We run a machining shop with lathes and mills on both sides of an aisle, and we want our own loading robot: a six-axis arm on a floor track. We'd build about 200 a year for our sites and pay for every repair ourselves. It has to carry 20 kg, with the load's centre up to 100 mm past the tool face and 50 mm off its axis. Reach is 1.7 m to the wrist, travel 3 m at 1 m/s. The three main joints should do 140°/s and the wrist bend 240°/s. Along the track it must return within ±0.1 mm.

Floor space is 4.7 m by 1.0 m, the arm's mounting face has to stay under 400 mm, and our lifting gear stops at 1,100 kg. Grippers fit ISO 9409-1-50-4-M6 and need air at the wrist. Nothing may hang outside the forearm, because it goes through machine doors. Expect swarf and coolant mist. A run-away at full speed and load must end on hard stops, on the track and the three main joints. The control cabinet is a separate job; it gives you 220 V class servo drives and 24 V. I want any motor changed on site within one shift, using spares from general catalogues.

Build cost should stay near €25,000 without the cabinet. We're a welding and machining shop and buy our castings. Our press brake folds 1.5 m and the gantry mill travels 2.3 m, so keep that in mind for anything long.

---

**What the load asks of each joint**

The worst pose is the arm stretched out level. The wrist centre is then 185 + 730 + √(125² + 815²) ≈ 1,740 mm from the first axis, and the load's centre is 1.81 m from the shoulder. Estimated masses are 30 kg for the upper arm, 32 for the elbow, 14 for the forearm and 4 for the wrist.

| Axis | Needed | Rated / peak | Drive |
|---|---|---|---|
| Track | 440 kg moving, 1 m/s | 1.4 / 4.2 kN | 1.5 kW, 10:1 |
| J1 | about 160 kg m² to turn | 480 / 1,200 N m | 1.5 kW, 120.5:1 |
| J2 | load 355 + arm 575 = 930 N m | 980 / 2,400 | 3 kW, 121:1 |
| J3 | about 325 N m | 405 / 1,030 | 1.2 kW, 126:1 |
| J4 | 54 N m, wrist bent square | 65 / 195 | 400 W, 66.7:1 |
| J5 | 20 × 9.81 × 0.26 + 3 = 54 N m | 63 / 137 | 400 W, 80:1 |
| J6 | 20 × 9.81 × 0.05 = 10 N m | 25 / 56 | 200 W, 50:1 |

J2 decides the arm's material. An iron upper arm with the same walls would make the link about 57 kg instead of 30 and add 27 × 9.81 × 0.365 ≈ 97 N m, which takes J2 past its rating. From the shoulder outward the castings are therefore aluminium. Base and turret, which J2 doesn't lift, are ductile iron.

**Moving 440 kg along 3 m**

| Option | At 3 m and 1 m/s | Result |
|---|---|---|
| Ball screw, 32 mm, lead 32 | needs 1,875 rpm; nearly 4 m long, it whirls near 280 | out |
| Toothed belt, 50 mm | stretches about 1.4 mm under 1.4 kN (1 MN per unit strain, two 2 m spans) | rings at each stop |
| Rack and pinion | stiffness doesn't depend on stroke | chosen |

The module 2 pinion has 30 teeth and moves 200 mm a turn, so 1 m/s is 300 rpm, and 3,000 at the motor. The gearbox's 3 arcmin are 0.03 mm at the pinion. Two screws pull the drive plate into mesh against a third, which sets the tooth play.

**A bed that suits a 2.3 m mill and a 1.5 m brake**

A 4 m cast bed would need a large, costly pattern. Two box tubes of 100 × 140 × 6 with eight cross members weld up cheaply. With the arm out sideways one rail takes 5,000/2 + 1,190/0.54 ≈ 4,700 N. Between feet 850 apart the beam then sags FL³/48EI ≈ 0.04 mm. Three feet a side would double the span and give eight times that.

The welded bed is straight only to ±1 mm, so strips of 30 mm are stitched on and milled to 23 under the rails. Each side has two strips, the longer 2,080, and the bed is moved along the mill once. Side covers and trough come in three lengths of 1,322.

The drag chain's lower run lies in a trough between the beams, so it takes no floor beside the bed. At the far buffer its loop stands 212 past the bed, so a 240 mm tail trough carries it.

**One-sided arm, hollow joints**

A forked upper arm would need a second, aligned bearing at both ends. The cycloidal reducers have main bearings of their own, and the forearm lies in the turret's middle plane, so with the wrist straight the load stands only about 80 to 130 mm from the middle of the J2 reducer, and about 330 with it bent square to the far side. A one-sided arm is enough. The J2 and J3 motors sit on their axes, on the side away from it.

A J1 motor on the axis would block the way for the cables. It stands beside the axis instead and drives a hollow reducer through 25:82 teeth. That reducer's bearings take 2,450 N m; the stretched arm gives about 1,190 at rest, but about 2,660 with J2 at its peak of 2,400. Before release J2's torque must be capped in its drive, or the J1 reducer must grow.

J4 is hollow too, so leads and air pass inside the forearm. The J5 motor lies 185 mm behind the wrist and drives by belt. J6's two flat leads coil round the J5 axis under a side cover.

**Ending a run-away**

- Track: with about 110 kg added for the motor's rotor, ½ × 550 × 1² = 275 J meets two buffers of 250 J each. Before that, a switch trips 75 mm ahead of them; at 4.2 kN the drive stops the carriage in 550 / (2 × 4,200) ≈ 65 mm, which leaves it little time to react.
- J1: about 700 J, the motor's rotor included. A 20 mm pin of 42CrMo4 bends at about 20³/6 × 800 MPa ≈ 1.07 kN m and absorbs this in 38° of bending.
- J2 and J3: single-use crash dampers of 670 J and 230 J, against estimates of 635 J and 195 J with the load at the tool face.

**Pieces and how they're made**

At 200 a year a die of perhaps €60,000 adds €100 to each arm over three years. A sand pattern of €5,000 adds about €8.

| Pieces | Material | Process | What it asks of the shape |
|---|---|---|---|
| Base, turret | ductile iron | sand-cast, machined | draft, cored rooms |
| Upper arm, elbow, forearm, wrist, covers | A356 | sand-cast, machined | even walls, seats reached from few sides |
| Beams, cross members | S235 tube | sawn, welded | threads cut after welding |
| Rail and rack strips | S235 flat | welded, then milled | spare height |
| Carriage, end, drive and motor plates | S235 | laser-cut, tapped | flat outlines |
| Covers, trough, floor sheets | DC01, 2 mm | laser-cut, folded where needed | folds under 1.5 m |
| J1 gears | 16MnCr5 | hobbed, hardened, ground | run-out for the hob |
| Tool flange, J1 sleeve, J5 stub | C45 | turned | round |
| Pulleys, J4 collar, J6 plate | 6061-T6 | turned | round |

Motors, reducers, rails, rack, pinion, rack brushes, chain, buffers, belts, seals and oil pump are bought.

**Cables, hoses and oil**

The arm's leads enter at the near end, run uncut through the chain (bend radius 150) and reach two plugs on the base. The arm's harness rises through J1, leaves by a spout and passes two conduits into the upper arm and the elbow. A 6 mm air hose runs with it to a fitting on the wrist fork. An electric pump oils the four guide blocks and the rack.

**Building and repairing it**

Weld, straighten, mill and coat the bed; fit rails and rack; level it on its jack bolts; then add sheets, chain, carriage and drive. The arm goes up from base to elbow, then forearm and wrist. The harness and the arm's covers come last.

The J1 motor lifts out upward with its pinion. The J2 and J3 motors unbolt from outside, but a screw ties each shaft to its reducer, and once the arm is on, only a key through the grease plug's hole reaches it. Each takes its joint's brake along, so the arm must hang in a sling first.

You pay for the repairs, and the life of reducers, belts and J6's coiled leads isn't shown yet; it must be worked out from your loading cycle.

**Check against the brief**

The model doesn't yet have the changes that the table calls for before release: it still has the air outlet on the fork, the short-stroke J2 and J3 dampers and a wrist housing without room for side plugs on J6's motor.

| Target | Verdict |
|---|---|
| 20 kg, 100 past and 50 off axis | to be tested; the rated torques cover it, but J2 has only 5% in hand, on estimated masses; the links must be weighed, and if they are heavier, the arm lightened or J2's drive enlarged |
| Reach 1.7 m | met, 1,740 mm |
| 3 m at 1 m/s | met, 3,000 mm and 80 more to each buffer, at 3,000 rpm |
| 140°/s and 240°/s | main joints met: 150, 140 and 142; the wrist's 240 is to be tested, as its motor then runs at 3,200 rpm and its rated 3,000 give only 225 |
| ±0.1 mm on the track | to be tested |
| Both sides of the aisle | met, J1 turns ±165° |
| 4.7 × 1.0 m | met, 4,250 × 890 mm over the end bolts' heads and the floor plates |
| Seat under 400 mm | met, 360 |
| 1,100 kg | budget 840 kg; turret and carriage plate look heavier, about 950 in all; to be weighed |
| ISO flange, air at the wrist | flange met, four M6 on a 50 mm circle; air missed in part, as its outlet is on the fork, behind the last two joints, and must move as the next row says |
| Nothing outside the forearm | missed in part: the leads run inside, but the air elbow stands about 40 mm above the fork, and the gripper's hose starts there, where a machine door can catch it. Before release the outlet must move to the wrist housing, its hose coiled round the J5 axis with J6's leads; the side cover may have to grow |
| Swarf and mist | to be tested; covers lie over the rails, but the rack and the chain's trough lie open between them. The chain therefore has closed links, save that the first, which lies still, is open below for the leads of the switches and the bed's earth; and two brushes under the carriage plate sweep the rack, one beyond the drive pinion and one beyond the felt pinion that oils the rack, as a brush between the two would wipe the oil off |
| Hard stops | to be tested with the drives cut, save J2, whose blow overloads J1's bearings even then; missed for J2 and J3 if their motors still push at peak torque, which is more than the dampers can take. The track's buffers hold even then, with 275 + 4,200 × 0.028 ≈ 393 J against 500; J1's motor adds about 130 J, so its pin must be worked out for 830. J2's damper has 5% in hand, less with the load 100 mm out, and its 44 kN at 161 mm make about 7 kN m, against the 2,450 N m of J1's bearings. Before release J2 and J3 need dampers of longer stroke, to be worked out for peak torque and the load 100 mm out; J2's must also spare J1's bearings, which may cost range or a larger J1 reducer. Pin and dampers are renewed after a hit |
| 220 V drives, 24 V | met: all seven motors are 220 V class; brakes, pump and switches take 24 V |
| Any motor within a shift | to be tested, J2 and J3 first |
| Catalogue spares | met for bearings, seals, belts and six of the seven motors; J6's needs its plugs at the rear, so it misses, as side plugs would widen the wrist. The wrist housing must grow for them before release, square to the J5 axis, where the fork leaves room. Reducers are standard classes |
| Mill and brake | met, 2,080 and 1,322 mm |
| €25,000 | not costed; tube bed, sand castings, rack and bought reducers serve it, but quotes have to show it before release |

design.py (build123d, millimetres) builds the pieces and their assembly, and ends with product, the parts list, where each made piece names the folder of its shop programs. Its other words: bodies: what moves as one, the first standing still; joins: how the copies of a body hold; joints: a tree, each at 0 in the pose drawn; stops: copies that meet at the end of a range; couples: gears, screws, belts and cables; cables: drawn only; order: each copy with the way it comes from, and how far; show: about six seconds of the product at work; yearly: how many are made in a year; spec: the ratings, loads, sizes and flows of such a product; drives: what moves each axis; tools: tool points with their payload; tolerances: datums, sizes and fits that matter, by piece. Part 1 of 5:

FILE: design.py
"""Six-axis arm (20 kg, 1.7 m) on a 4 m semi-enclosed floor track."""

import math
from bisect import bisect
from functools import cache
from itertools import accumulate
from typing import NamedTuple

from build123d import *


PITCH = {3: 0.5, 4: 0.7, 5: 0.8, 6: 1, 8: 1.25, 10: 1.5, 12: 1.75, 16: 2}
CORE = {3: 2.5, 4: 3.3, 5: 4.2, 6: 5, 8: 6.8, 10: 8.5, 12: 10.2, 16: 14}
CLEAR = {3: 3.4, 4: 4.5, 5: 5.5, 6: 6.6, 8: 9, 10: 11, 12: 13.5, 16: 18}
HEAD = {3: 5.5, 4: 7, 5: 8.5, 6: 10, 8: 13, 10: 16, 12: 18, 16: 24}
KEYS = {14: (5, 9.3), 19: (6, 12.3), 22: (6, 13.8)}  # DIN 6885, by shaft: width, and the hub's keyway from the axis
FIT, RUN, PRESS, LEAD_IN, SMALL_LEAD_IN = 0.04, 0.1, 0.06, 0.5, 0.3  # off a spigot, off a running part, on a pressed one, chamfer of a seat, and of a short one
EDGE_BREAK = 0.5  # milled chamfer on the cut edges that a hand meets
SHEET_BREAK = 0.3
BARB = 0.6  # by how much the barb of a plastic or rubber bush is wider than its hole
DRAFT, BLEND, SMALL_BLEND = 1.5, 5, 3  # of the castings: degrees, and radii of inside corners
UP = (Align.CENTER, Align.CENTER, Align.MIN)


class Holes(NamedTuple):
    """A pattern of holes that go into a face. kind: drill, tap or ream; sink: a counterbore's diameter and depth."""

    face: Plane
    points: list
    d: float
    depth: float
    kind: str = "drill"
    through: bool = True
    sink: tuple = ()

    def mouths(self, lift=0):
        return [self.face.location * Pos(x, y, lift) for x, y in self.points]

    def seats(self, *frames, lift=0):
        """Where the screws' heads bear, for each copy of the piece."""
        return [frame * mouth for frame in frames for mouth in self.mouths(lift - (self.sink[1] if self.sink else 0))]

    def between(self, x0, x1):
        return self._replace(points=[(x, y) for x, y in self.points if x0 < x < x1])

    def from_behind(self):
        """The same through holes, as the other side sees them."""
        face = Plane(self.face.origin - self.face.z_dir * self.depth, x_dir=self.face.x_dir, z_dir=-self.face.z_dir)
        return self._replace(face=face, points=[(x, -y) for x, y in self.points], sink=())


def tapped(face, points, d, depth):
    return Holes(face, points, d, depth, "tap", False)


def top(z, x=0, y=0):
    return Plane((x, y, z), x_dir=(1, 0, 0), z_dir=(0, 0, 1))


def under(z):
    return Plane((0, 0, z), x_dir=(1, 0, 0), z_dir=(0, 0, -1))


def left(y, x=0, z=0):
    """A face that looks along +Y; its own y points down."""
    return Plane((x, y, z), x_dir=(1, 0, 0), z_dir=(0, 1, 0))


def right(y, x=0, z=0):
    """A face that looks along -Y; its own y points up."""
    return Plane((x, y, z), x_dir=(1, 0, 0), z_dir=(0, -1, 0))


def across(x, way=1, z=0):
    """A face that looks along +X or -X; its own y points up."""
    return Plane((x, 0, z), x_dir=(0, way, 0), z_dir=(way, 0, 0))


def radial(face, r, angle):
    """A face at r from the axis of another, which looks away from that axis."""
    out = face.x_dir * polar(1, angle)[0] + face.y_dir * polar(1, angle)[1]
    return Plane(face.origin + out * r, x_dir=face.z_dir, z_dir=out)


def polar(r, angle):
    return r * math.cos(math.radians(angle)), r * math.sin(math.radians(angle))


def circle(pcd, count, start=0):
    return [polar(pcd / 2, start + 360 * k / count) for k in range(count)]


def grid(xs, ys):
    return [(x, y) for x in xs for y in ys]


def both(v):
    return -v, v


def row(count, pitch):
    return [(k - (count - 1) / 2) * pitch for k in range(count)]


# ---- Bought drives. The servos have the standard flanges of their frames


class Servo(NamedTuple):
    frame: float
    corner: float
    flange: float
    spigot: float
    pcd: float
    screw: int
    shaft: int
    shaft_l: float
    shoulder: float
    end_screw: int
    length: float

    def bolts(self, turn=0):
        return circle(self.pcd, 4, 45 + turn)

    def bearing(self):
        """Outside, bore and width of a 6205 or a 6003."""
        return (52, 25, 15) if self.frame > 100 else (35, 17, 10)

    def insides(self):
        """Each inner part as rings: outside, bore, and from where to where behind the flange's face."""
        outside, journal, width = self.bearing()
        cover = 0.3 * self.frame - self.length
        rear = cover + 0.3 * self.frame + 4
        return {"stator": [(0.84 * self.frame, 0.58 * self.frame, rear + width + 3, -width - 5)], "bearing": [(outside, journal + RUN, z, z + width) for z in (rear, -width - 2)],
                "brake": [(0.7 * self.frame, journal + RUN, cover + 2, rear - 2)], "encoder": [(0.55 * self.frame, journal + RUN, 4 - self.length, cover - 2)]}


class Reducer(NamedTuple):
    """z runs from the output's face toward the input. The case's flange lies between front and seat."""

    flange: float
    spigot: float
    front: float
    seat: float
    length: float
    pcd: float
    count: int
    screw: int
    output: float
    out_pcd: float
    out_count: int
    out_screw: int
    bore: float

    def bolts(self):
        return circle(self.pcd, self.count, 180 / self.count)

    def out_bolts(self):
        return circle(self.out_pcd, self.out_count, 180 / self.out_count)


SERVO_1500 = Servo(130, 160, 12, 110, 145, 8, 22, 57, 6, 8, 215)  # track and J1
SERVO_3000 = SERVO_1500._replace(length=250)  # J2
SERVO_1200 = Servo(110, 146, 12, 95, 130, 8, 19, 55, 6, 6, 220)  # J3
SERVO_400 = Servo(60, 80, 7, 50, 70, 5, 14, 30, 4, 5, 135)  # J4 and J5
SERVO_200, REAR_PLUG = SERVO_400._replace(length=105), (16, 10, 8)  # J6, and each of its two plugs
J1_UNIT = Reducer(250, 210, 22, 48, 73, 232, 12, 10, 180, 148, 12, 10, 85)
J2_UNIT = Reducer(244, 208, 28, 55, 90, 226, 16, 10, 180, 140, 12, 12, 44)
J3_UNIT = Reducer(159, 134, 20, 42, 66, 147, 16, 6, 112, 84, 8, 10, 34)
J4_UNIT = Reducer(142, 118, 10, 30, 52, 130, 12, 6, 100, 76, 8, 8, 55)
J5_UNIT = Reducer(110, 86, 14, 28, 36, 98, 10, 5, 68, 42, 8, 6, 17)
J6_UNIT = Reducer(90, 56, 3, 30, 33, 80, 8, 4, 66, 52, 8, 4, 34)
INPUT_BEARINGS = {J1_UNIT: (110, 13, (16, 58)), J4_UNIT: (72, 9, (22, 43)), J5_UNIT: (30, 7, (8, 28))}  # 6817, 6811-2RS and 6903-2RS: outside, width, and where each stands
J1_RATIO, J2_RATIO, J3_RATIO, J4_RATIO, J5_RATIO, J6_RATIO, TRACK_RATIO = 36.75, 121, 126, 50, 80, 50, 10
J1_SEAT, J2_SEAT = J1_UNIT.spigot + FIT, J2_UNIT.spigot + FIT  # too large for the boring head, so the end mill gets more play
HUB_SEATS = {J1_UNIT: J1_UNIT.output + FIT, J2_UNIT: J2_UNIT.output + FIT, J3_UNIT: J3_UNIT.output}
PILOT, SPOT = 3, 2  # depth to which a reducer's output sits in its link; depth of a spot face
LINK_DOWEL, LINK_DOWEL_L, LINK_DOWEL_IN = 5, 16, 9  # clock one link to the next
ZERO_PIN, ZERO_DEPTH = 5, 10  # each joint has two seats for a gauge pin, which are in line with the joint at 0
PLUG, PLUG_L = 10, 10  # of the grease outlets

# ---- Axes and pose
CARRIAGE_Y, STROKE, OVERRUN, SWITCH_LAG = 2180, 3000, 80, 5  # past each end of the stroke: the way to the buffer, and to where the limit switch trips
TRAVEL = STROKE + 2 * OVERRUN
SEAT_Z, SHOULDER_X, SHOULDER_Z, UPPER_ARM, ELBOW_OFFSET, FOREARM, WRIST_TO_FLANGE = 360, 185, 520, 730, 125, 815, 155
TURN, LEAN, RISE, BEND = 90, 38, 7, 92  # from the base's front, back from upright, forearm over level, flange down from straight
J2_BACK, J2_FORWARD, STOP_PAST = 65, 140, 4  # J2's range from upright, and how far past their ranges J2 and J3 meet their stops

# ---- Bed. Long pieces lie along their own X, with the track's outside toward -Y.
BED_L, END_W, END_TOP, END_T = 4000, 680, 337, 15
BEAM_X, BEAM_W, BEAM_H, BEAM_WALL, BEAM_R, BEAM_Z = 280, 100, 140, 6, 10, 150
CAP_T, END_BOLTS = 20, both(42)
BEAM_L, BEAM_TOP, BEAM_BOTTOM, BEAM_OUT = BED_L - 2 * (END_T + CAP_T), BEAM_Z + BEAM_H / 2, BEAM_Z - BEAM_H / 2, BEAM_X + BEAM_W / 2
FEET = row(5, 850)
CROSS_W, CROSS_H, CROSS_WALL, CROSS_R, CROSS_TOP, CROSS_L = 50, 80, 5, 10, 180, 2 * BEAM_X - BEAM_W
FOLD_L, FOLD_GAP, FOLD_SUPPORTS = 1322, 0.5, both(380)  # side covers and trough in three butted lengths, to suit the brake
FOLDS = row(3, FOLD_L + FOLD_GAP)
CROSSES = [-1925, *(s + u for s in FOLDS for u in FOLD_SUPPORTS), 1925]
CAP_HOLES = Holes(top(CAP_T), grid([0], END_BOLTS), 16, CAP_T, "tap")
PAD_SIZE, PAD_T, PAD_U, PAD_Z = 110, 15, 1920, 140
PAD_HOLES = Holes(top(PAD_T), grid(row(3, 40), row(3, 40)), 8, PAD_T, "tap")
SOLE_L, SOLE_W, SOLE_T, SOLE_OUT = 120, 60, 12, 22
FOOT_L, FOOT_W, FOOT_T, FOOT_BOLT_OUT, FOOT_BOLTS = 210, 75, 20, 44, both(68)
FOOT_HOLES = Holes(top(FOOT_T), grid(FOOT_BOLTS, [-FOOT_BOLT_OUT]), CLEAR[16], FOOT_T)
JACK_HOLE = Holes(top(FOOT_T), [(0, -FOOT_BOLT_OUT)], 16, FOOT_T, "tap")
NUT_H, FOOT_WASHER, DOWEL_L, DOWEL_IN, PIN_FLAT = 14.8, 3, 24, 12, 0.32
GUSSET_W, GUSSET_H, GUSSET_T, GUSSET_TIP, GUSSET_U = 70, 70, 12, 10, 99
FLOOR_L, FLOOR_W, FLOOR_T, FLOOR_IN = 250, 125, 20, -10
FLOOR_TAPS = Holes(top(FLOOR_T), FOOT_HOLES.points, 16, FLOOR_T, "tap")
ANCHOR_HOLES = Holes(top(FLOOR_T), grid(both(100), [-92]), CLEAR[16], FLOOR_T)
NOTCH_W, NOTCH_Z, END_R = 118, 195, 14
FAR_NOTCH_Z, FAR_NOTCH_R = CROSS_TOP + 1, 3  # lets the chain's lower run through
BUFFER_X, BUFFER_Z, BUFFER_BOLTS = 288, 286, both(22.5)
BUFFER_W, BUFFER_H, BUFFER_T, BUFFER_BACK, BUFFER_LIP = 70, 46, 50, 8, 12  # the pad stands over the screws' line, clear of the guide block
END_HOLES = Holes(top(END_T), grid(both(BEAM_X), [BEAM_Z + z for z in END_BOLTS]), CLEAR[16], END_T)
END_TAPS = Holes(top(END_T), [(s + x, BUFFER_Z) for s in both(BUFFER_X) for x in BUFFER_BOLTS], 8, END_T, "tap")
BUFFER_HOLES = Holes(top(BUFFER_T), grid(BUFFER_BOLTS, [0]), CLEAR[8], BUFFER_T, sink=(15, BUFFER_T - BUFFER_BACK))

# Size 30 profile rail and flanged block (ISO 12090-1)
RAIL_X, RAIL_W, RAIL_H, RAIL_L, RAIL_PITCH = 270, 28, 26, 3920, 80
BLOCK_W, BLOCK_L, BLOCK_TOP, BLOCK_GAP, SEAL_T = 90, 92, 42, 7.5, 3.5
BLOCK_BOLTS = grid(both(26), both(36))
BED_BOW = 1  # either way, after welding and straightening
STRIP_T, STRIP_SEAT, STRIP_OUT, RAIL_SHOULDER, SEAT_IN = 30, 23, 30, 5, 34  # the shoulder's top is milled too, and stays 1 under the blocks' seals
RAIL_STRIP_W, RACK_STRIP_W, RAIL_Z = 50, 90, BEAM_TOP + STRIP_SEAT
STRIP_LAND = 27  # the wide strip is milled down over the rack, and stays 3 under the drive's reducer
STRIP_JOINT = 120  # two lengths a side, to suit the table; all four are milled from one zero at the middle of the bed, which is moved along once
LONG_STRIP, SHORT_STRIP = (-RAIL_L / 2, STRIP_JOINT), (STRIP_JOINT, RAIL_L / 2)
RAIL_HOLES = Holes(top(RAIL_H), grid(row(49, RAIL_PITCH), [0]), CLEAR[8], RAIL_H, sink=(14, 12))
STRIP_TAPS = Holes(top(STRIP_SEAT), RAIL_HOLES.points, 8, STRIP_SEAT, "tap")

# Module 2 helical rack and pinion
MODULE, HELIX, PRESSURE_ANGLE, BACKLASH = 2, 19.528, 20, 0.1
PINION_TEETH, PINION_W = 30, 28
RACK_SEAT, RACK_SHOULDER = 5, 5  # a rebate under the strip, milled with the rail's seat; its shoulder stands off the beam's raw wall
RACK_SIZE, RACK_L, RACK_BACK, RACK_BOLT_IN = 24, RAIL_L, BEAM_X - BEAM_W / 2 - RACK_SHOULDER, 8
RACK_Z = BEAM_TOP + RACK_SEAT - RACK_SIZE
RACK_BOLTS, RACK_DOWELS = ([s + u for s in both(RACK_L / 4) for u in along] for along in (row(15, 130), both(950)))  # two butted lengths as one
RACK_PITCH = math.pi * MODULE / math.cos(math.radians(HELIX))
PINION_R = PINION_TEETH * RACK_PITCH / (2 * math.pi)
RACK_HOLES = Holes(under(0), grid(RACK_BOLTS, [-RACK_BOLT_IN]), CLEAR[6], RACK_SIZE, sink=(11, 9))
RACK_PIN_HOLES, RACK_DOWEL_L = Holes(under(0), grid(RACK_DOWELS, [-RACK_BOLT_IN]), 6, RACK_SIZE, "ream"), 45  # reamed through the strip's holes once the rack is screwed on
RACK_TAPS = tapped(under(RACK_SEAT), grid(RACK_BOLTS, [RACK_BACK - RACK_BOLT_IN - RAIL_X]), 6, 12)
STRIP_PIN_HOLES = Holes(top(STRIP_LAND), grid(RACK_DOWELS, [RAIL_X - RACK_BACK + RACK_BOLT_IN]), RACK_PIN_HOLES.d, STRIP_LAND - RACK_SEAT, "ream")
FELT_TEETH, FELT_Y, FELT_AXLE, FELT_POST, FELT_STUD = 18, 260, 12, 17, 16  # a felt pinion oils the rack
FELT_R = FELT_TEETH * RACK_PITCH / (2 * math.pi)
WASHER_D, WASHER_T = 32, 4

# Sheet metal: each section is the line through the middle of the sheet
SHEET, SHEET_L, COVER_TOP, COVER_IN, COVER_FOOT, COVER_SCREW_Z, COVER_JOG = 2, BED_L - 2 * END_T - 2, 336, 260, 196, 205, 6
COVER_SCREWS = row(4, 400)
COVER_SECTION = [(COVER_FOOT - COVER_SCREW_Z, 1), (13, 1), (13 + COVER_JOG / math.tan(math.radians(30)), 1 + COVER_JOG), (COVER_TOP - COVER_SCREW_Z - 1, 1 + COVER_JOG), (COVER_TOP - COVER_SCREW_Z - 1, COVER_IN - BEAM_OUT)]
COVER_HOLES = Holes(top(SHEET), grid(COVER_SCREWS, [0]), CLEAR[6], SHEET)
TROUGH_HALF, TROUGH_H, TROUGH_LIP, TROUGH_SCREWS = 60, 62, 77, both(20)
TROUGH_SECTION = [(-TROUGH_LIP, TROUGH_H), (-TROUGH_HALF, TROUGH_H), (-TROUGH_HALF, 1), (TROUGH_HALF, 1), (TROUGH_HALF, TROUGH_H), (TROUGH_LIP, TROUGH_H)]
TROUGH_HOLES = Holes(top(SHEET), grid(FOLD_SUPPORTS, TROUGH_SCREWS), CLEAR[5], SHEET)
ANCHOR_SCREWS = TROUGH_HOLES._replace(points=grid([CROSSES[0] - FOLDS[0]], TROUGH_SCREWS))  # of the chain's fixed end
DECK_W, DECK_X, DECK_SCREWS, DECK_TRIM = 162, 145, both(50), 14  # one sheet stops short of the rack's screws
DECK_HOLES = Holes(top(SHEET), grid(CROSSES, DECK_SCREWS), CLEAR[5], SHEET)
CROSS_TAPS = Holes(top(CROSS_H / 2), grid([*TROUGH_SCREWS, *(s + x for s in both(DECK_X) for x in DECK_SCREWS)], [0]), 5, CROSS_WALL, "tap")
INLET_Y, INLET_W, INLET_D, INLET_BORE, INLET_L, INLET_FOOT = 27, 16, 46, 40, 42, 3
INLET_Z = NOTCH_Z + 1 + INLET_D / 2
INLET_HOLES = Holes(top(SHEET, INLET_Y - BED_L / 2 - FOLDS[0]), grid([0], both(35)), CLEAR[5], SHEET)
INLET_CLAMP_HOLES = Holes(top(INLET_FOOT), INLET_HOLES.points, CLEAR[5], INLET_FOOT)
RISER_Y, RISER_L = (-255, 335), 120  # the risers meet the buffers, and one carries the switches' flag
NEAR_CONTACT = END_T + BUFFER_T + RISER_L / 2 - RISER_Y[0]
TRIPS = NEAR_CONTACT + OVERRUN - SWITCH_LAG - RISER_L / 2, NEAR_CONTACT + OVERRUN + STROKE + SWITCH_LAG + RISER_L / 2
LIMITS = [y + RISER_Y[0] - BED_L / 2 for y in TRIPS]
SWITCHES, SWITCH_BOLTS, SWITCH_H, SWITCH_NOSE = (*LIMITS, -1030), both(9), 16, 11.5  # the last is the home switch
SHELF_L, SHELF_T, SHELF_W, SHELF_RISE, SHELF_FOOT, SWITCH_OUT = 56, 4, 30, 22, 9, 21  # each stands on a bracket on the beam's inner wall, clear of the strip's weld
SHELF_SECTION, SHELF_Z = [(-SHELF_FOOT, SHELF_T / 2), (SHELF_RISE - SHELF_T / 2, SHELF_T / 2), (SHELF_RISE - SHELF_T / 2, SHELF_W)], BEAM_TOP + 1 - SHELF_RISE
SHELF_HOLES = Holes(top(SHELF_T), grid(both(20), [0]), CLEAR[5], SHELF_T)
SHELF_TAPS = Holes(left(SHELF_RISE, z=SWITCH_OUT), grid(SWITCH_BOLTS, [0]), 4, SHELF_T, "tap")
BEAM_SIDE_TAPS = Holes(right(-BEAM_W / 2), grid([s + u for s in FOLDS for u in COVER_SCREWS], [COVER_SCREW_Z - BEAM_Z]), 6, BEAM_WALL, "tap")
BEAM_SHELF_TAPS = Holes(left(BEAM_W / 2, z=SHELF_Z - BEAM_Z), [(s + u, 0) for s in SWITCHES for u, _ in SHELF_HOLES.points], 5, BEAM_WALL, "tap")
SWITCH_LEAD, LEAD_D, WAY_U, WAY_Z, WAY_D = 60, 7, -1885, 160, 14  # the switches' leads run inside the beam
BEAM_WAYS = [Holes(BEAM_SHELF_TAPS.face, [(u + SWITCH_LEAD, 0) for u in SWITCHES], LEAD_D, BEAM_WALL), Holes(left(BEAM_W / 2, WAY_U, WAY_Z - BEAM_Z), [(0, 0)], WAY_D, BEAM_WALL)]
TROUGH_WAY = Holes(top(SHEET, WAY_U - FOLDS[0]), [(0, 0)], WAY_D, SHEET)
BED_EARTH_TAP, LUG_T = Holes(left(BEAM_W / 2, WAY_U + 110, WAY_Z - BEAM_Z), [(0, 0)], 6, BEAM_WALL, "tap"), 1
TROUGH_EARTH_HOLE = Holes(INLET_HOLES.face, [(15, -48)], CLEAR[6], SHEET)
SWITCH_HOLES = Holes(top(SWITCH_H), grid(SWITCH_BOLTS, [0]), CLEAR[4], SWITCH_H, sink=(8, 5))

# Drag chain, 35 x 75 inside
CHAIN_W, CHAIN_H, CHAIN_SIDE, CHAIN_PITCH, CHAIN_R, CHAIN_END_L, CHAIN_END_T = 104, 54, 13, 62.5, 150, 30, 3
CHAIN_Z, CHAIN_START = CROSS_TOP + SHEET + CHAIN_H / 2, BED_L / 2 + CROSSES[0] + CHAIN_END_L
CHAIN_LOWER, CHAIN_UPPER = 52, 11  # links before and after the bend, which at the far end passes through the end plate's notch
TAIL_L, TAIL_H, TAIL_T, TAIL_R = 240, 112, 3, 40  # there it runs into a deep trough on the plate's back, which carries it and is longer than it reaches
TAIL_SECTION = [(side * (NOTCH_W + TAIL_T) / 2, z) for side, z in ((-1, TAIL_H), (-1, TAIL_T / 2), (1, TAIL_T / 2), (1, TAIL_H))]
CHAIN_END_HOLES = Holes(top(CHAIN_END_T), grid([0], TROUGH_SCREWS), CLEAR[5], CHAIN_END_T)

# ---- Carriage, about the arm's first axis
PLATE_W, PLATE_FRONT, PLATE_REAR, PLATE_T = 650, -380, 490, 20
RISER_FOOT, RISER_WEB, RISER_IN = 18, 14, 20
STRIKER_T, STRIKER_H, STRIKER_R = 16, BUFFER_H, 11  # a wall at each end of a riser meets the buffer's whole face
RISER_Z = RAIL_Z + BLOCK_TOP
RISER_H, RISER_BOLTS = SEAT_Z - PLATE_T - RISER_Z, row(4, 30)
RISER_HOLES = Holes(top(RISER_FOOT), BLOCK_BOLTS, CLEAR[10], RISER_FOOT)
RISER_TAPS = tapped(top(RISER_H), grid(RISER_BOLTS, [RISER_IN]), 8, 18)
PITCH_LINE = RACK_SIZE - RACK_BACK - MODULE
DRIVE_X, DRIVE_Y, FELT_X = PITCH_LINE + PINION_R, 370, PITCH_LINE + FELT_R
DRIVE_BACK, DRIVE_FRONT, DRIVE_PLATE_T, DRIVE_SLOT = (-85, 96), (90, 82), 12, 6  # corners of the plate, which narrows to pass the base
DRIVE_BOLTS, DRIVE_WASHER = [*grid([-58], both(80)), *grid([70], both(70))], (25, 10.5, 4)  # M10 on DIN 7349 washers, which bridge the slots
ADJUSTER_W, ADJUSTER_L, ADJUSTER_GAP = 20, 110, 7  # two screws pull the pinion into mesh and hold it there, against a third that sets the backlash
ADJUSTER_X = DRIVE_X + DRIVE_BACK[0] - ADJUSTER_GAP - ADJUSTER_W / 2
ADJUSTER_HOLES = Holes(top(ADJUSTER_W), grid([0], both(42)), CLEAR[8], ADJUSTER_W)
PULL_HOLES = Holes(across(-ADJUSTER_W / 2, -1, DRIVE_PLATE_T / 2), grid(both(22), [0]), CLEAR[6], ADJUSTER_W)
PUSH_TAP, PULL_TAPS = Holes(PULL_HOLES.face, [(0, 0)], 6, ADJUSTER_W, "tap"), tapped(across(DRIVE_BACK[0], -1, DRIVE_PLATE_T / 2), PULL_HOLES.points, 6, 18)
PLANET_D, PLANET_FLANGE, PLANET_FLANGE_T, PLANET_ADAPTER, PLANET_PCD, PLANET_L = 90, 166, 10, 18, 150, 150
DRIVE_Z, PINION_Z = SEAT_Z + DRIVE_PLATE_T + PLANET_FLANGE_T + PLANET_ADAPTER, RACK_Z + RACK_SIZE / 2 - PINION_W / 2
DRIVE_PLATE_TAPS = Holes(top(DRIVE_PLATE_T), circle(PLANET_PCD, 4), 8, DRIVE_PLATE_T, "tap")
PUMP_X, PUMP_Y, PUMP_W, PUMP_D, PUMP_H, PUMP_TANK = 210, 385, 140, 100, 215, (50, 160)
BRACKET_T, BRACKET_W, BRACKET_Y, BRACKET_BOLTS = 4, 120, 400, both(40)
PUMP_BACK, PUMP_LID = PUMP_D / 2 + 2, 20
STAND_SECTION = [(PUMP_BACK + 44, 2), (PUMP_BACK + 2, 2), (PUMP_BACK + 2, PUMP_TANK[1] + PUMP_LID)]
STAND_HOLES = Holes(top(BRACKET_T), grid(BRACKET_BOLTS, [PUMP_BACK + 26]), CLEAR[6], BRACKET_T)
PUMP_HOLES = Holes(left(PUMP_BACK + BRACKET_T, z=PUMP_TANK[1] + PUMP_LID / 2), grid(BRACKET_BOLTS, [0]), CLEAR[6], BRACKET_T)
PUMP_TAPS = tapped(PUMP_HOLES.face.offset(-BRACKET_T), PUMP_HOLES.points, 6, 14)
CHAIN_END_Y = CHAIN_START + (CHAIN_LOWER - CHAIN_UPPER) * CHAIN_PITCH - CHAIN_END_L - CARRIAGE_Y
BRACKET_H = CHAIN_Z + 2 * CHAIN_R - CHAIN_H / 2 - SEAT_Z
BRACKET_SECTION = [(-20, 2), (25, 2), (25, BRACKET_H - 2), (CHAIN_END_Y - BRACKET_Y + 25, BRACKET_H - 2)]
BRACKET_HOLES = Holes(top(BRACKET_T), grid(BRACKET_BOLTS, [0]), CLEAR[6], BRACKET_T)
BRACKET_TOP_HOLES = Holes(top(BRACKET_H), grid(TROUGH_SCREWS, [CHAIN_END_Y - BRACKET_Y]), CLEAR[5], BRACKET_T)
FLAG_Z = SHELF_Z + SHELF_RISE + SWITCH_H + 4  # the flag is as long as the riser, so that a switch stays tripped through the overrun and the buffer's stroke
FLAG_SECTION = [(-8, 2), (RISER_Z + RISER_FOOT / 2 - FLAG_Z - 2, 2), (RISER_Z + RISER_FOOT / 2 - FLAG_Z - 2, -18)]
FLAG_HOLES = Holes(top(BRACKET_T), grid(both(45), [0]), CLEAR[5], BRACKET_T)
FLAG_TAPS = tapped(left(BLOCK_W / 2, z=RISER_FOOT / 2), FLAG_HOLES.points, 5, 10)
BRUSH_X, BRUSH_Y, BRUSH_W, BRUSH_BODY = -117, (400.5, 170), 10, 54  # a rack brush beyond each pinion; the first clears the end plate even with the buffers pressed in
BRUSH_L = RACK_BACK - RACK_SIZE + BRUSH_X - RUN  # its bristles are drawn as the teeth press them back; free, they are 5 longer and reach the roots
HANGER_W, HANGER_H, HANGER_SCREW_IN, HANGER_BOLTS = 30, SEAT_Z - PLATE_T - RACK_Z, 21, both(9)
BRUSH_IN, BRUSH_DROP = (HANGER_W - BRUSH_W) / 2, HANGER_H - RACK_SIZE / 2
HANGER_SECTION = [(-32, -BRACKET_T / 2), (-BRACKET_T / 2, -BRACKET_T / 2), (-BRACKET_T / 2, -HANGER_H)]
HANGER_HOLES = Holes(under(-BRACKET_T), grid(HANGER_BOLTS, [HANGER_SCREW_IN]), CLEAR[5], BRACKET_T)
HANGER_TAPS = tapped(under(0), [(BRUSH_X + HANGER_SCREW_IN, -y - u) for y in BRUSH_Y for u in HANGER_BOLTS], 5, 10)
BRUSH_HOLES = Holes(right(-BRACKET_T, BRUSH_IN, -BRUSH_DROP), grid([0], both(6)), CLEAR[4], BRACKET_T)
BRUSH_TAPS = tapped(right(0), BRUSH_HOLES.points, 4, 10)
BASE_BOLTS, BASE_PINS = grid(both(205), both(170)), [(-180, -190), (205, 200)]  # the pins let the base on one way only
PLATE_HOLES = Holes(top(PLATE_T), grid(both(RAIL_X - RISER_IN), [y + u for y in RISER_Y for u in RISER_BOLTS]), CLEAR[8], PLATE_T, sink=(15, 9))
PLATE_TAPS = [Holes(top(PLATE_T), BASE_BOLTS, 16, PLATE_T, "tap"), Holes(top(PLATE_T, DRIVE_X, DRIVE_Y), DRIVE_BOLTS, 10, PLATE_T, "tap"),
              Holes(top(PLATE_T, ADJUSTER_X, DRIVE_Y), ADJUSTER_HOLES.points, 8, PLATE_T, "tap"),
              Holes(top(PLATE_T, PUMP_X, PUMP_Y), STAND_HOLES.points, 6, PLATE_T, "tap"), Holes(top(PLATE_T, 0, BRACKET_Y), BRACKET_HOLES.points, 6, PLATE_T, "tap")]
FELT_TAP, EDGE_TAP = Holes(top(PLATE_T), [(FELT_X, FELT_Y)], 10, PLATE_T, "tap"), tapped(right(PLATE_FRONT, z=PLATE_T / 2), [(0, 0)], 8, 16)
EARTH_TAP = Holes(top(PLATE_T), [(290, 110)], 10, PLATE_T, "tap")
PLATE_PINS = Holes(top(PLATE_T), BASE_PINS, 10, DOWEL_IN, "ream", False)
PLATE_WAYS = Holes(top(PLATE_T), [(112, 322)], 22, PLATE_T)  # for the oil lines

# ---- Base
BASE_R, BASE_H, BASE_WALL, BASE_FOOT, BASE_PAD, BASE_PAD_D, RIB_NOSE, RIB_R, RIB_BLEND = 192, 265, 8, 24, 4, 90, 26, 214, 30
ANVIL_W, ANVIL_Z, ANVIL_BACK, ANVIL_R, ANVIL_CLEAR = 28, (210, 238), 189, 8, 46  # the rib's top is milled down and square for the stop pin of J1
BASE_EAR = [(0, -196), (95, -208), (190, -242), (282, -172), (200, -80), (196, 0)]  # a quarter of the foot's outline
BOX_W, BOX_H, BOX_Y, BOX_WINDOW, BOX_Z = 244, 186, 280, (212, 124), 100
J1_Z, DECK_UNDER, DECK_BOSS, DECK_WEB = 150, 130, 204, 12
SLEEVE_D, SLEEVE_BORE, SLEEVE_FLANGE, SLEEVE_FLANGE_T, SLEEVE_L = 55, 48, 84, 6, 166
SLEEVE_GROOVE = SLEEVE_D - 3.2, 8, 10.8  # for an O-ring of 2 that closes the J1 gear's grease room below: root, from, to
BASE_HOLES = Holes(top(BASE_FOOT), BASE_BOLTS, CLEAR[16], BASE_FOOT, sink=(32, SPOT))
EYE_TAPS = Holes(top(BASE_FOOT), grid(both(202), both(112)), 10, BASE_FOOT - BASE_PAD, "tap")  # also hold it on the mill
EYE_D, EYE_HOLE, EYE_COLLAR, EYE_COLLAR_H, EYE_STUD = 45, 25, 25, 8, 17  # DIN 580 M10
BASE_PIN_HOLES = Holes(under(0), [(x, -y) for x, y in BASE_PINS], 10, 14, "ream", False)
DECK_BOLTS = Holes(under(DECK_UNDER), J1_UNIT.out_bolts(), CLEAR[10], J1_Z - DECK_UNDER)
SLEEVE_TAPS = tapped(under(DECK_UNDER), circle(71, 4), 5, 12)
HARNESS_Y, HARNESS_Z, HARNESS_STUD = 80, 50, 10  # a clamp under the deck keeps the twist of J1 off the sockets
HARNESS_TAP = tapped(under(DECK_UNDER), [(0, -HARNESS_Y)], 8, HARNESS_STUD + 2)
GREASE_R, GREASE_WAY, GREASE_STUD, GREASE_OUT = 51, 6, 10, 18  # J1 is filled from below, by a tube from the connector plate
DECK_GREASE_TAP = Holes(under(DECK_UNDER), [(GREASE_R, 0)], GREASE_WAY, J1_Z - DECK_UNDER, "tap")
J1_ZERO = [(18, -182)]
BASE_ZERO = Holes(top(BASE_H), J1_ZERO, ZERO_PIN, ZERO_DEPTH, "ream", False)
SLEEVE_HOLES = Holes(under(-SLEEVE_FLANGE_T), SLEEVE_TAPS.points, CLEAR[5], SLEEVE_FLANGE_T)
PANEL_W, PANEL_H, PANEL_T, SOCKETS, SOCKET_CUT = 232, 160, 4, (-4, -70), (35, 82)  # bulkhead housing size 16B
SOCKET_W, LEVER_W, LEVER_PIVOT, LEVER_REACH = 43, 57, 24, 66  # across its body and across its two levers, which swing out over its ends
PANEL_HOLES = Holes(top(PANEL_T), grid(row(3, 106), both(71)), CLEAR[5], PANEL_T)
PANEL_TAPS = tapped(left(BOX_Y, z=BOX_Z), PANEL_HOLES.points, 5, 10)
SOCKET_HOLES = Holes(top(4), grid(both(16), both(51.5)), CLEAR[4], 4)
GLAND_UP = 25  # the hoods' glands stand toward the chain
SOCKET_TAPS = Holes(top(PANEL_T), [(s + x, y) for s in SOCKETS for x, y in SOCKET_HOLES.points], 4, PANEL_T, "tap")
HATCH, HATCH_SIZE, HATCH_OPENING = (67, -11), (80, 106), (73, 82)
HATCH_HOLES = Holes(top(SHEET), grid([0], both(47)), CLEAR[4], SHEET)
HATCH_TAPS = Holes(top(PANEL_T, *HATCH), HATCH_HOLES.points, 4, PANEL_T, "tap")
BOARD_W, BOARD_H, BOARD_T, STANDOFF = 70, 76, 1.6, 12
BOARD_PLUG_X, BOARD_PLUGS, CELL_X = 24, row(7, 8.5), (-24.5, -6)
CELL_HOLES = Holes(top(BOARD_T), [(x + 6 * s, 23.25 * s) for x in CELL_X for s in both(1)], 2.65, BOARD_T)  # pegs of the AA cells' holders
BOARD_HOLES = Holes(top(BOARD_T), grid(both(30.5), both(33.5)), 3.2, BOARD_T)
PANEL_AIR_HOLE, PANEL_GREASE_HOLE, PANEL_LEAD_HOLE = (Holes(top(PANEL_T), [(x, 52)], d, PANEL_T) for x, d in ((90, CLEAR[6]), (64, CLEAR[6]), (40, LEAD_D)))
HATCH_BOARD_HOLES = Holes(top(SHEET), BOARD_HOLES.points, CLEAR[3], SHEET)

# ---- Turret
DISC_R, DISC_Z, DISC_RIM, DISC_RISE, HUB_R, GEAR_ROOF = 199, 270, 12, 14, 130, 270
DISC_SECTION = [(2 * HUB_R + 16, DISC_Z - 6), (2 * DISC_R, DISC_Z), (2 * DISC_R, DISC_Z + DISC_RIM - 3), (2 * DISC_R - 6, DISC_Z + DISC_RIM), (0, DISC_Z + DISC_RIM + DISC_RISE)]
HUB_Z, J1_MOTOR_Z, J1_MOTOR_ANGLE, J1_GEAR_TEETH, J1_PINION_TEETH = J1_Z + J1_UNIT.seat, 300, 108, 82, 25
J1_MOTOR = polar(MODULE * (J1_GEAR_TEETH + J1_PINION_TEETH) / 2, J1_MOTOR_ANGLE)
J1_GEAR_Z, J1_GEAR_W, J1_GEAR_BORE, J1_PINION_W, J1_PINION_L, J1_PINION_HUB = 244, 18, 60, 22, 52, 36
WELL_R, CUP_R, CUP_Z, CUP_SLOPE, CUP_BLEND, LOBE_D, LOBE_Z, TURRET_WALL = 83, 91, 455, 36, 2.5, 60, 228, 9
SEAL_D, SEAL_W, SLEEVE_WAY = 72, 8, 62  # DIN 3760 shaft seal 55 x 72 x 8
RING_R, RING_LEFT, RING_WALL, ARM_Y = 140, 75, 12, -118
OUTPUT_Y, SHROUD_Y, MOTOR_Y, MOTOR_SEAT = ARM_Y - PILOT, ARM_Y + 4, -3, 6  # a motor's seat is so much wider than its corners
J2_FLOOR_Y, J3_FLOOR_Y = -20, -19
SPOUT_X, SPOUT_Z, SPOUT_Y, SPOUT_R, CONDUIT_D, CONDUIT_SEAT = -45, 345, -DISC_R, 44, 50, 58
FITTING_L, FITTING_GROOVE, FITTING_SCREW_IN, FITTING_SCREW_L = 18, (55, 5.2), 8, 16  # a set screw reaches into the groove of each conduit's end
SPOUT_TAP = Holes(Plane((SPOUT_X, SPOUT_Y + FITTING_SCREW_IN, SPOUT_Z + SPOUT_R)), [(0, 0)], 5, SPOUT_R - CONDUIT_SEAT / 2 + 1, "tap")
NECK = [(280, -128, 172, -88, 70, 4, 0), (330, -130, 176, -88, 70, 4, 0), (385, -104, 215, -88, 70, 4, 0), (440, -42, 262, -88, 70, 4, 0), (500, 36, 280, -86, 68, 4, 0), (545, 70, 280, -84, 66, 4, 0)]
J1_STOP_R, J2_STOP_R, J3_STOP_R = 207, 161, 108
STOP_D, STOP_SEAT, STOP_H, STOP_SLEEVE, STOP_COLLAR = 20, 36, 50, 28, 3  # J1's pin is struck 30 under its seat, bends at 35 kN and takes 700 J in 38 degrees; it is then renewed
STOP_LUG, STOP_LUG_Z = (110, 48, 44), DISC_Z - 2  # runs from the pin to the neck
DAMPER_D, DAMPER_L, DAMPER_STUD, DAMPER_SPREAD, DAMPER_BACK = 35, 48, (12, 16), 25, 26  # J2's two crash dampers ride on the upper arm's back
J2_PADS = [(side, 90 + side * (limit + STOP_PAST + DAMPER_SPREAD)) for side, limit in ((1, J2_BACK), (-1, J2_FORWARD))]  # they meet a pad on each side of the neck
J2_PAD = [(RING_R - 12, 0), (J2_STOP_R + 22, 0), (J2_STOP_R + 16, 34), (RING_R - 45, 70)]  # from the shoulder, and back from the pad's face
NECK_RIB, NECK_RIB_Y = [(-84, 366), (-36, 360), (62, 462), (16, 478)], -104  # from the spout to the rear pad
TYPE_PLATE, TYPE_PLATE_Z = (70, 40), 372  # its pad, on which the casting also rests on the mill
OUTLET_X, OUTLET_Z, OUTLET_Y = 110, 345, 76  # leads of the J2 motor
RING_LUGS, RING_LUG_R, RING_LUG_L, LUG_W, LUG_L = (-20, 22), 153, 74, 28, 56
BARREL_LUGS = (39, 134)  # stops of J3
J2_STOP_ANGLE, J3_STOP_ANGLE, STOP_Z = 0, 194, -12  # where the upper arm's stop horns stand, from its length, and their gauge pins
J2_ZERO_ANGLE, J3_ZERO_ANGLE = 90 + LEAN + J2_STOP_ANGLE, 90 + LEAN - RISE + J3_STOP_ANGLE
HUB_TAPS = tapped(under(HUB_Z), J1_UNIT.bolts(), 10, 22)
STOP_SOCKET = Holes(under(STOP_LUG_Z), [(-J1_STOP_R, 0)], CLEAR[8], STOP_LUG[2], sink=(STOP_D, STOP_SEAT))
STOP_SPOT = Holes(top(STOP_LUG_Z + STOP_LUG[2]), STOP_SOCKET.points, 15, SPOT)
STOP_TAP = tapped(top(STOP_SEAT), [(0, 0)], 8, 16)
J1_MOTOR_TAPS = tapped(top(J1_MOTOR_Z, *J1_MOTOR), SERVO_1500.bolts(J1_MOTOR_ANGLE), 8, 16)
J2_CASE_TAPS = tapped(right(OUTPUT_Y + J2_UNIT.seat, SHOULDER_X, SHOULDER_Z), J2_UNIT.bolts(), 10, 21)
J2_MOTOR_TAPS = Holes(left(MOTOR_Y, SHOULDER_X, SHOULDER_Z), SERVO_3000.bolts(), 8, MOTOR_Y - J2_FLOOR_Y, "tap")
DISC_TAPS = Holes(top(DISC_Z + DISC_RIM + 2), circle(368, 4, 45), 8, DISC_RIM + 4, "tap")  # for transport brackets and the mill's fixture
RING_HOLES = Holes(J2_CASE_TAPS.face, circle(J2_UNIT.pcd, 8), CLEAR[6], -OUTPUT_Y - J2_UNIT.seat)  # drain the shroud, and hold it on the mill
DISC_ZERO = Holes(under(DISC_Z - 2), [(x, -y) for x, y in J1_ZERO], ZERO_PIN, DISC_RIM + 4, "ream")
RING_ZERO = Holes(radial(right(ARM_Y - STOP_Z, SHOULDER_X, SHOULDER_Z), RING_R - 2, J2_ZERO_ANGLE), [(0, 0)], ZERO_PIN, ZERO_DEPTH, "ream", False)
J1_OUTLET = Holes(top(290), [(10, -97)], PLUG, 290 - GEAR_ROOF, "tap")
J2_OUTLET = Holes(left(0, SHOULDER_X, SHOULDER_Z), [(0, -94)], PLUG, -J2_FLOOR_Y, "tap")
J1_GEAR_HOLES = Holes(top(J1_GEAR_W), circle(72, 6, 30), CLEAR[5], J1_GEAR_W - PILOT)

# ---- Upper arm: X runs from shoulder to elbow, Z from the reducers outward
ARM_ROOT_R, ARM_TIP_R, ARM_ROOT_HALF, ARM_TIP_HALF, ARM_BLEND = 134, 94, 89, 76, 260
ARM_BACK, ARM_PARTING, ARM_FACE, ARM_WALL, ARM_EDGE, ARM_FLANGE = 5, 40, 105, 11, 22, 24
ARM_WINDOWS = [((0, 90), (108, 32)), ((UPPER_ARM, 62), (UPPER_ARM - 80, 26))]  # each a large and a small circle: x, radius
CLAMP_X, CLAMP_BOLTS, CLAMP_DROP, CLAMP_W = (156, 611), grid(both(12), both(38)), 31, 36
PANEL_X, PANEL_RISE = (175, 592), 4
HORN_STOCK, BUMPER_D, BUMPER_L, BUMPER_STUD, BUMPER_SPREAD = 3, 24, 36, (8, 12), 36  # J3's two buffers are smaller crash dampers


class Horn(NamedTuple):
    """A stop horn on the arm's back, at middle and angle from the hub at x; its buffers are struck at r. Each flank lies parallel to the radius at spread from its middle, and so far back from it."""

    x: float
    r: float
    middle: float
    angle: float
    spread: float
    back: float
    depth: float
    height: float
    buffer_z: float
    stud: tuple


HORNS = [Horn(0, J2_STOP_R, J2_STOP_R, J2_STOP_ANGLE, DAMPER_SPREAD, DAMPER_BACK, 40, 39, -21, DAMPER_STUD),
         Horn(UPPER_ARM, J3_STOP_R, 116, J3_STOP_ANGLE, BUMPER_SPREAD, BUMPER_L + LUG_W / 2 - 3, 38, 30, -16, BUMPER_STUD)]
J3_HORN = Vector(UPPER_ARM, 0) + polar(HORNS[1].middle, J3_STOP_ANGLE)
HUB_WASHERS = {12: (24, 13, 2.5), 10: (20, 10.5, 2)}  # ISO 7089: they spread the heads' load on the aluminium
ARM_BOLTS = [Holes(top(ARM_FLANGE, x), unit.out_bolts(), CLEAR[unit.out_screw], ARM_FLANGE - PILOT) for x, unit in ((0, J2_UNIT), (UPPER_ARM, J3_UNIT))]
GREASE_TAPS = Holes(top(ARM_FLANGE), grid((0, UPPER_ARM), [0]), 10, ARM_FLANGE - PILOT, "tap")  # fill the J2 and J3 reducers
ARM_CLAMP_HOLES = Holes(top(ARM_FACE), [(x + u, v) for x in CLAMP_X for u, v in CLAMP_BOLTS], CLEAR[5], ARM_WALL, sink=(10, 5))
ARM_EARTH_TAP = tapped(top(ARM_FLANGE), [(-20, 24)], 6, 11)
ARM_ZEROS = [Holes(radial(top(STOP_Z, horn.x), horn.middle + horn.depth / 2, horn.angle), [(0, 0)], ZERO_PIN, horn.depth, "ream") for horn in HORNS]


def flank(horn, side):
    """The face on one side of a stop horn, at the middle of its buffer."""
    out = Vector(polar(1, horn.angle + side * (horn.spread + 90)))
    return Plane(Vector(horn.x, 0, horn.buffer_z) + Vector(polar(horn.r, horn.angle + side * horn.spread)) - out * horn.back, x_dir=(0, 0, 1), z_dir=out)


BUMPER_TAPS = [tapped(flank(horn, side), [(0, 0)], horn.stud[0], 1.25 * horn.stud[1]) for horn in HORNS for side in both(1)]

# ---- Elbow housing: on J3, X along the forearm
BARREL_R, NECK_D, NECK_X, J4_X, HOUSING_WALL, BACK_X, BACK_WALL = 94, 180, 222, 226, 8, 40, 12
HOUSING = [(BACK_X + 3, 70, 256, -84, 84, 5, 0), (80, 62, 258, -85, 85, 4.6, 0), (120, 42, 262, -86, 86, 3.6, 0), (142, 38, 246, -87, 87, 2.8, 0), (165, 37, 216, -88, 88, 2.15, 0), (190, 39, 211, -86, 86, 2, 0)]
BACK_W, BACK_Z, BACK_R, BACK_WINDOW = 160, (109, 253), 26, (116, 121, 243)
ENTRY_X, ENTRY_Z, ENTRY_Y, ENTRY_R, GROMMET_X, GROMMET_Z, GROMMET_Y, GROMMET_D = 82, 190, -102, 38, 140, 100, 92, 32  # a motor's plug passes the grommet's hole
BELT_PITCH, BELT_W, BELT_T, PULLEY_TEETH, J4_PULLEY_TEETH = 5, 10, 1.7, 30, 40
GROOVE_DEPTH, GROOVE_R, GROOVE_FLARE, GROOVE_TIP = 2.2, 1.6, 6, 0.48  # HTD 5M, ISO 13050
PULLEY_D, J4_PULLEY_D = (n * BELT_PITCH / math.pi - 1.14 for n in (PULLEY_TEETH, J4_PULLEY_TEETH))
PULLEY_HUB, PULLEY_HUB_L, PULLEY_FLANGE, PULLEY_FLANGE_T, PULLEY_W, J4_PULLEY_FLANGE, J4_BORE = 24, 13, 52, 2, 12, 68, 36
PULLEY_L, J4_BELT_SPAN, J5_BELT_SPAN, J4_MOTOR_X = PULLEY_HUB_L + PULLEY_FLANGE_T + PULLEY_W, 67, 185, 109  # belts 310 and 520 long
MOTOR_PLATE, MOTOR_PLATE_T, MOTOR_PLATE_BOLTS, MOTOR_PLATE_SLOT = (66, 102), 5, grid(both(16), both(43)), 4
MOTOR_PLATE_TAPS = Holes(top(MOTOR_PLATE_T), SERVO_400.bolts(), 5, MOTOR_PLATE_T, "tap")
LEDGE_X, LEDGE_Y, LEDGE_T, J4_MOTOR_Z = J4_MOTOR_X + MOTOR_PLATE_T, 34, 18, ELBOW_OFFSET + J4_BELT_SPAN
J4_PULLEY_X = J4_MOTOR_X + SERVO_400.shoulder + PULLEY_L + PULLEY_FLANGE_T
J3_CASE_TAPS = tapped(right(OUTPUT_Y + J3_UNIT.seat), J3_UNIT.bolts(), 6, 15)
BARREL_HOLES = Holes(J3_CASE_TAPS.face, circle(J3_UNIT.pcd, 4), CLEAR[6], -OUTPUT_Y - J3_UNIT.seat)  # drain the shroud, and hold it on the mill
J3_MOTOR_TAPS = Holes(left(MOTOR_Y), SERVO_1200.bolts(), 8, MOTOR_Y - J3_FLOOR_Y, "tap")
J4_CASE_TAPS = tapped(across(J4_X - J4_UNIT.seat, z=ELBOW_OFFSET), J4_UNIT.bolts(), 6, 17)
LEDGE_TAPS = tapped(across(LEDGE_X, -1, J4_MOTOR_Z), [(y, x) for x, y in MOTOR_PLATE_BOLTS], 5, 11)
BACK_BOLTS = grid(both(68), both(42))
BACK_TAPS = Holes(across(BACK_X, -1, sum(BACK_Z) / 2), BACK_BOLTS, 5, BACK_WALL, "tap")
HOOD_L, HOOD_END, HOOD_DROP, HOOD_WALL, HOOD_RIM, HOOD_NOTCH = 76, (144, 116), 9, 4.5, 9, 9
HOOD_HOLES = Holes(top(HOOD_RIM), BACK_BOLTS, CLEAR[5], HOOD_RIM, sink=(10, SPOT))
J4_PULLEY_HOLES = Holes(top(PULLEY_FLANGE_T + PULLEY_W), circle(46, 4, 45), CLEAR[4], PULLEY_FLANGE_T + PULLEY_W)
TOP_BOSSES = (64, 262), (120, 270)  # tapped for the user's hoses, and plugged
TOP_TAPS = [Holes(top(z, x), [(0, 0)], 6, 18, "tap") for x, z in TOP_BOSSES]
ENTRY_TAP = Holes(Plane((ENTRY_X, ENTRY_Y + FITTING_SCREW_IN, ENTRY_Z + ENTRY_R + 1)), [(0, 0)], 5, ENTRY_R - CONDUIT_SEAT / 2 + 2, "tap")
J3_OUTLET = Holes(radial(right(-37), BARREL_R - 1, 200), [(0, 0)], PLUG, BARREL_R - J3_UNIT.spigot / 2, "tap")
BARREL_ZERO = Holes(radial(right(ARM_Y - STOP_Z), BARREL_R - 2, J3_ZERO_ANGLE), [(0, 0)], ZERO_PIN, BARREL_R - J3_UNIT.flange / 2 - 3, "ream")
J4_ZERO_R = 78.5
NECK_ZERO = Holes(across(NECK_X, z=ELBOW_OFFSET), [(0, -J4_ZERO_R)], ZERO_PIN, ZERO_DEPTH, "ream", False)

# ---- Forearm, along Z from J3
COLLAR_D, COLLAR_Z, TUBE_Z, TUBE_FLANGE_Z, TUBE_END = 168, J4_X - PILOT + 1, 240, 254, 530

TUBE_ROOT_D, TUBE_TIP_D, TUBE_WALL, TUBE_SEAT, TUBE_WAY, TUBE_LIP = 134, 125, 7, 116, 60, 14
J4_SLEEVE_D, J4_SLEEVE_PLAY, J4_SLEEVE_BORE, J4_SLEEVE_Z, J4_SLEEVE_HEAD, J4_SLEEVE_HEAD_T = 32, 0.5, 28, 118, 40, 4
COLLAR_SPIGOT, FORK_SPIGOT = TUBE_SEAT - 3 * FIT, TUBE_WAY - 3 * FIT
COLLAR_HOLES = Holes(top(TUBE_Z + PILOT), J4_UNIT.out_bolts(), CLEAR[8], TUBE_Z + PILOT - J4_X)
COLLAR_TAPS = Holes(top(TUBE_Z), circle(153, 12, 15), 6, TUBE_Z - COLLAR_Z, "tap")
TUBE_HOLES = Holes(top(TUBE_FLANGE_Z), COLLAR_TAPS.points, CLEAR[6], TUBE_FLANGE_Z - TUBE_Z)
TUBE_LIP_HOLES = Holes(under(TUBE_END - TUBE_LIP), circle(90, 8, 22.5), CLEAR[8], TUBE_LIP)
COLLAR_PINS = Holes(top(TUBE_Z), [(J4_ZERO_R, 0)], ZERO_PIN, TUBE_Z - COLLAR_Z, "ream"), Holes(top(TUBE_Z), [(0, J4_ZERO_R)], LINK_DOWEL, LINK_DOWEL_IN, "ream", False)  # gauge pin, dowel
TUBE_PINS = Holes(under(TUBE_Z), [(J4_ZERO_R, 0), (0, -J4_ZERO_R)], LINK_DOWEL, TUBE_FLANGE_Z - TUBE_Z, "ream")
TUBE_LIP_PIN = Holes(top(TUBE_END), [(45, 0)], LINK_DOWEL, TUBE_LIP, "ream")
PLUG_Z, PLUG_R = 345, 72
PLUG_TAP = Holes(across(-PLUG_R, -1, PLUG_Z), [(0, 0)], 6, 14, "tap", sink=(14, SPOT))  # the plug's head bears on a spot face

# ---- Wrist fork and housing, on J5
FORK_R, FORK_TAIL, FORK_HALF, FORK_BACK, FORK_WALL = 76, (-200, 75), 76, TUBE_END - FOREARM, 8
GAP_HALF, GAP_X, CHEEK_Y, CHEEK_RECESS, STUB_SEAT, FORK_ROOM = 46, -92, 56, 112, 60, (-256, -100)
WRIST_HALF, WRIST_R, WRIST_FACE, WRIST_ROOM, WRIST_ROOM_TOP, WRIST_SPOT_Y = 44, 52, 98, 66, 38, 36.5
J5_Y, J5_MOTOR_Y, J5_WINDOW = WRIST_HALF - 2, 63, (76, 68)
PLATE_POCKET, PLATE_POCKET_R = (MOTOR_PLATE[0] + 10, MOTOR_PLATE[1] + 2), 7
BEARING_D, BEARING_BORE, BEARING_W, BEARING_SHOULDER = 58, 45, 7, 54  # 6809
BALL_CIRCLE, BALL_D = (BEARING_D + BEARING_BORE) / 2, 4  # its balls
BEARING_JOURNAL, BEARING_FLOAT = BEARING_BORE + 0.005, 0.5  # the gear alone locates the wrist along J5: the bearing is tight on its stub, and floats in an H7 seat of the housing
STUB_FLANGE, STUB_FLANGE_T, STUB_BORE, STUB_EASE, STUB_SHOULDER = 84, 6, 39, LEAD_IN, 49
J5_SLEEVE_D, J5_SLEEVE_BORE, J5_SLEEVE_L, J5_SLEEVE_SLOT = 38, 34, 62, (14, 23, 4)  # turns with the wrist, and carries the inner end of J6's coil
J5_SLEEVE_SEAT = 56, 2.5  # its flange is pressed into a step under the bearing
GRIP_Z, GRIP_L, GRIP_SQUEEZE, FLAT_LEAD = 16, 12, 1.5, (7.5, 2)  # J6's two leads are flat, and a rubber grip holds them in that sleeve
CAP_R, CAP_TAIL_R, CAP_H, CAP_WALL, CAP_RIM, CAP_BEVEL = 71, 70, 30, 4, 17, (-199, 15)
CAP_BOLTS = [(63, 0), *grid([-55, -185], both(62)), (FORK_TAIL[0] - 62, 0)]
CHEEK_TAPS = Holes(left(CHEEK_Y), J5_UNIT.bolts(), 5, CHEEK_Y - GAP_HALF, "tap")
STUB_TAPS = Holes(right(-CHEEK_Y), circle(72, 4, 45), 5, CHEEK_Y - GAP_HALF, "tap")
STUB_HOLES = Holes(under(-STUB_FLANGE_T), STUB_TAPS.points, CLEAR[5], STUB_FLANGE_T)
J5_PLATE_TAPS = Holes(left(J5_MOTOR_Y, -J5_BELT_SPAN), MOTOR_PLATE_BOLTS, 5, 11, "tap", False)
CAP_TAPS = [tapped(face, CAP_BOLTS, 4, 10) for face in (left(FORK_HALF), right(-FORK_HALF))]
CAP_SCREW_HOLES = Holes(top(CAP_H), CAP_BOLTS, CLEAR[4], CAP_H, sink=(8, 22))
FORK_TAPS = tapped(across(FORK_BACK, -1), TUBE_LIP_HOLES.points, 8, 19)
FORK_PIN = Holes(across(FORK_BACK, -1), [(0, -TUBE_LIP_PIN.points[0][0])], LINK_DOWEL, LINK_DOWEL_IN, "ream", False)
J5_ZERO_R = 48
CHEEK_ZERO = Holes(right(-CHEEK_Y), [polar(J5_ZERO_R, -BEND)], ZERO_PIN, CHEEK_Y - GAP_HALF, "ream")
WRIST_ZERO = Holes(right(-WRIST_HALF), [(0, -J5_ZERO_R)], ZERO_PIN, 8, "ream", False)
J6_ZERO = Holes(across(WRIST_R - 0.5, z=-84), [(0, 0)], ZERO_PIN, ZERO_DEPTH, "ream", False)  # for a gauge that reaches to the tool flange's pin hole
JUNCTION, JUNCTION_SIZE, JUNCTION_FOOT, LOOP_Y = (-83, 22), (30, 18, 20), 3, (-81.5, -90)  # J6's leads plug in under the cover, and coil from there round the J5 sleeve
LOOP_R, LOOP_TURNS, LOOP_PITCH = (44, 20.5), 2.25, 2.6  # 380 long; it has room from 1.4 to 2.6 turns, and J5's range takes it from 1.7 to 2.3
JUNCTION_HOLES = Holes(top(JUNCTION_FOOT), grid([0], both(16)), CLEAR[4], JUNCTION_FOOT)
JUNCTION_TAPS = tapped(right(-FORK_HALF, *JUNCTION), JUNCTION_HOLES.points, 4, 9)
AIR_X, AIR_Z, AIR_STUD, AIR_IN, AIR_OUT = -170, 80, 12, 22, 20
AIR_ELBOW, SPARE_AIR_X = 34, -143  # height of the fork's outlet, and a second way, which is plugged
AIR_TAP, SPARE_AIR_TAP = (Holes(top(AIR_Z, x), [(0, 0)], 6, 16, "tap") for x in (AIR_X, SPARE_AIR_X))
WRIST_BOLTS = Holes(right(WRIST_SPOT_Y), J5_UNIT.out_bolts(), CLEAR[6], J5_Y - WRIST_SPOT_Y)
WRIST_TAPS = tapped(under(-WRIST_FACE), J6_UNIT.bolts(), 4, 12)
J6_PLATE_T, J6_PLATE_SPIGOT = 8, 3
J6_CORD, J6_GLAND, J6_LIP_SEAL = 1.5, (4.2, 1.1), (71, 4, 8.5)  # an O-ring round each spigot, in a step so much wider and so deep; the output's seal: outside, width, place
J6_PLATE_HOLES = Holes(top(J6_PLATE_T), J6_UNIT.bolts(), CLEAR[4], J6_PLATE_T)
J6_PLATE_TAPS = Holes(top(J6_PLATE_T), SERVO_200.bolts(), 5, J6_PLATE_T, "tap")
WRIST_PINS = Holes(under(-WRIST_FACE), circle(J6_UNIT.pcd, 2), LINK_DOWEL, LINK_DOWEL_IN, "ream", False)
J6_PLATE_PINS = Holes(top(J6_PLATE_T), WRIST_PINS.points, LINK_DOWEL, J6_PLATE_T, "ream")
J5_PULLEY_HUB_L = 1
J6_Z = WRIST_FACE + J6_PLATE_T + J6_UNIT.seat
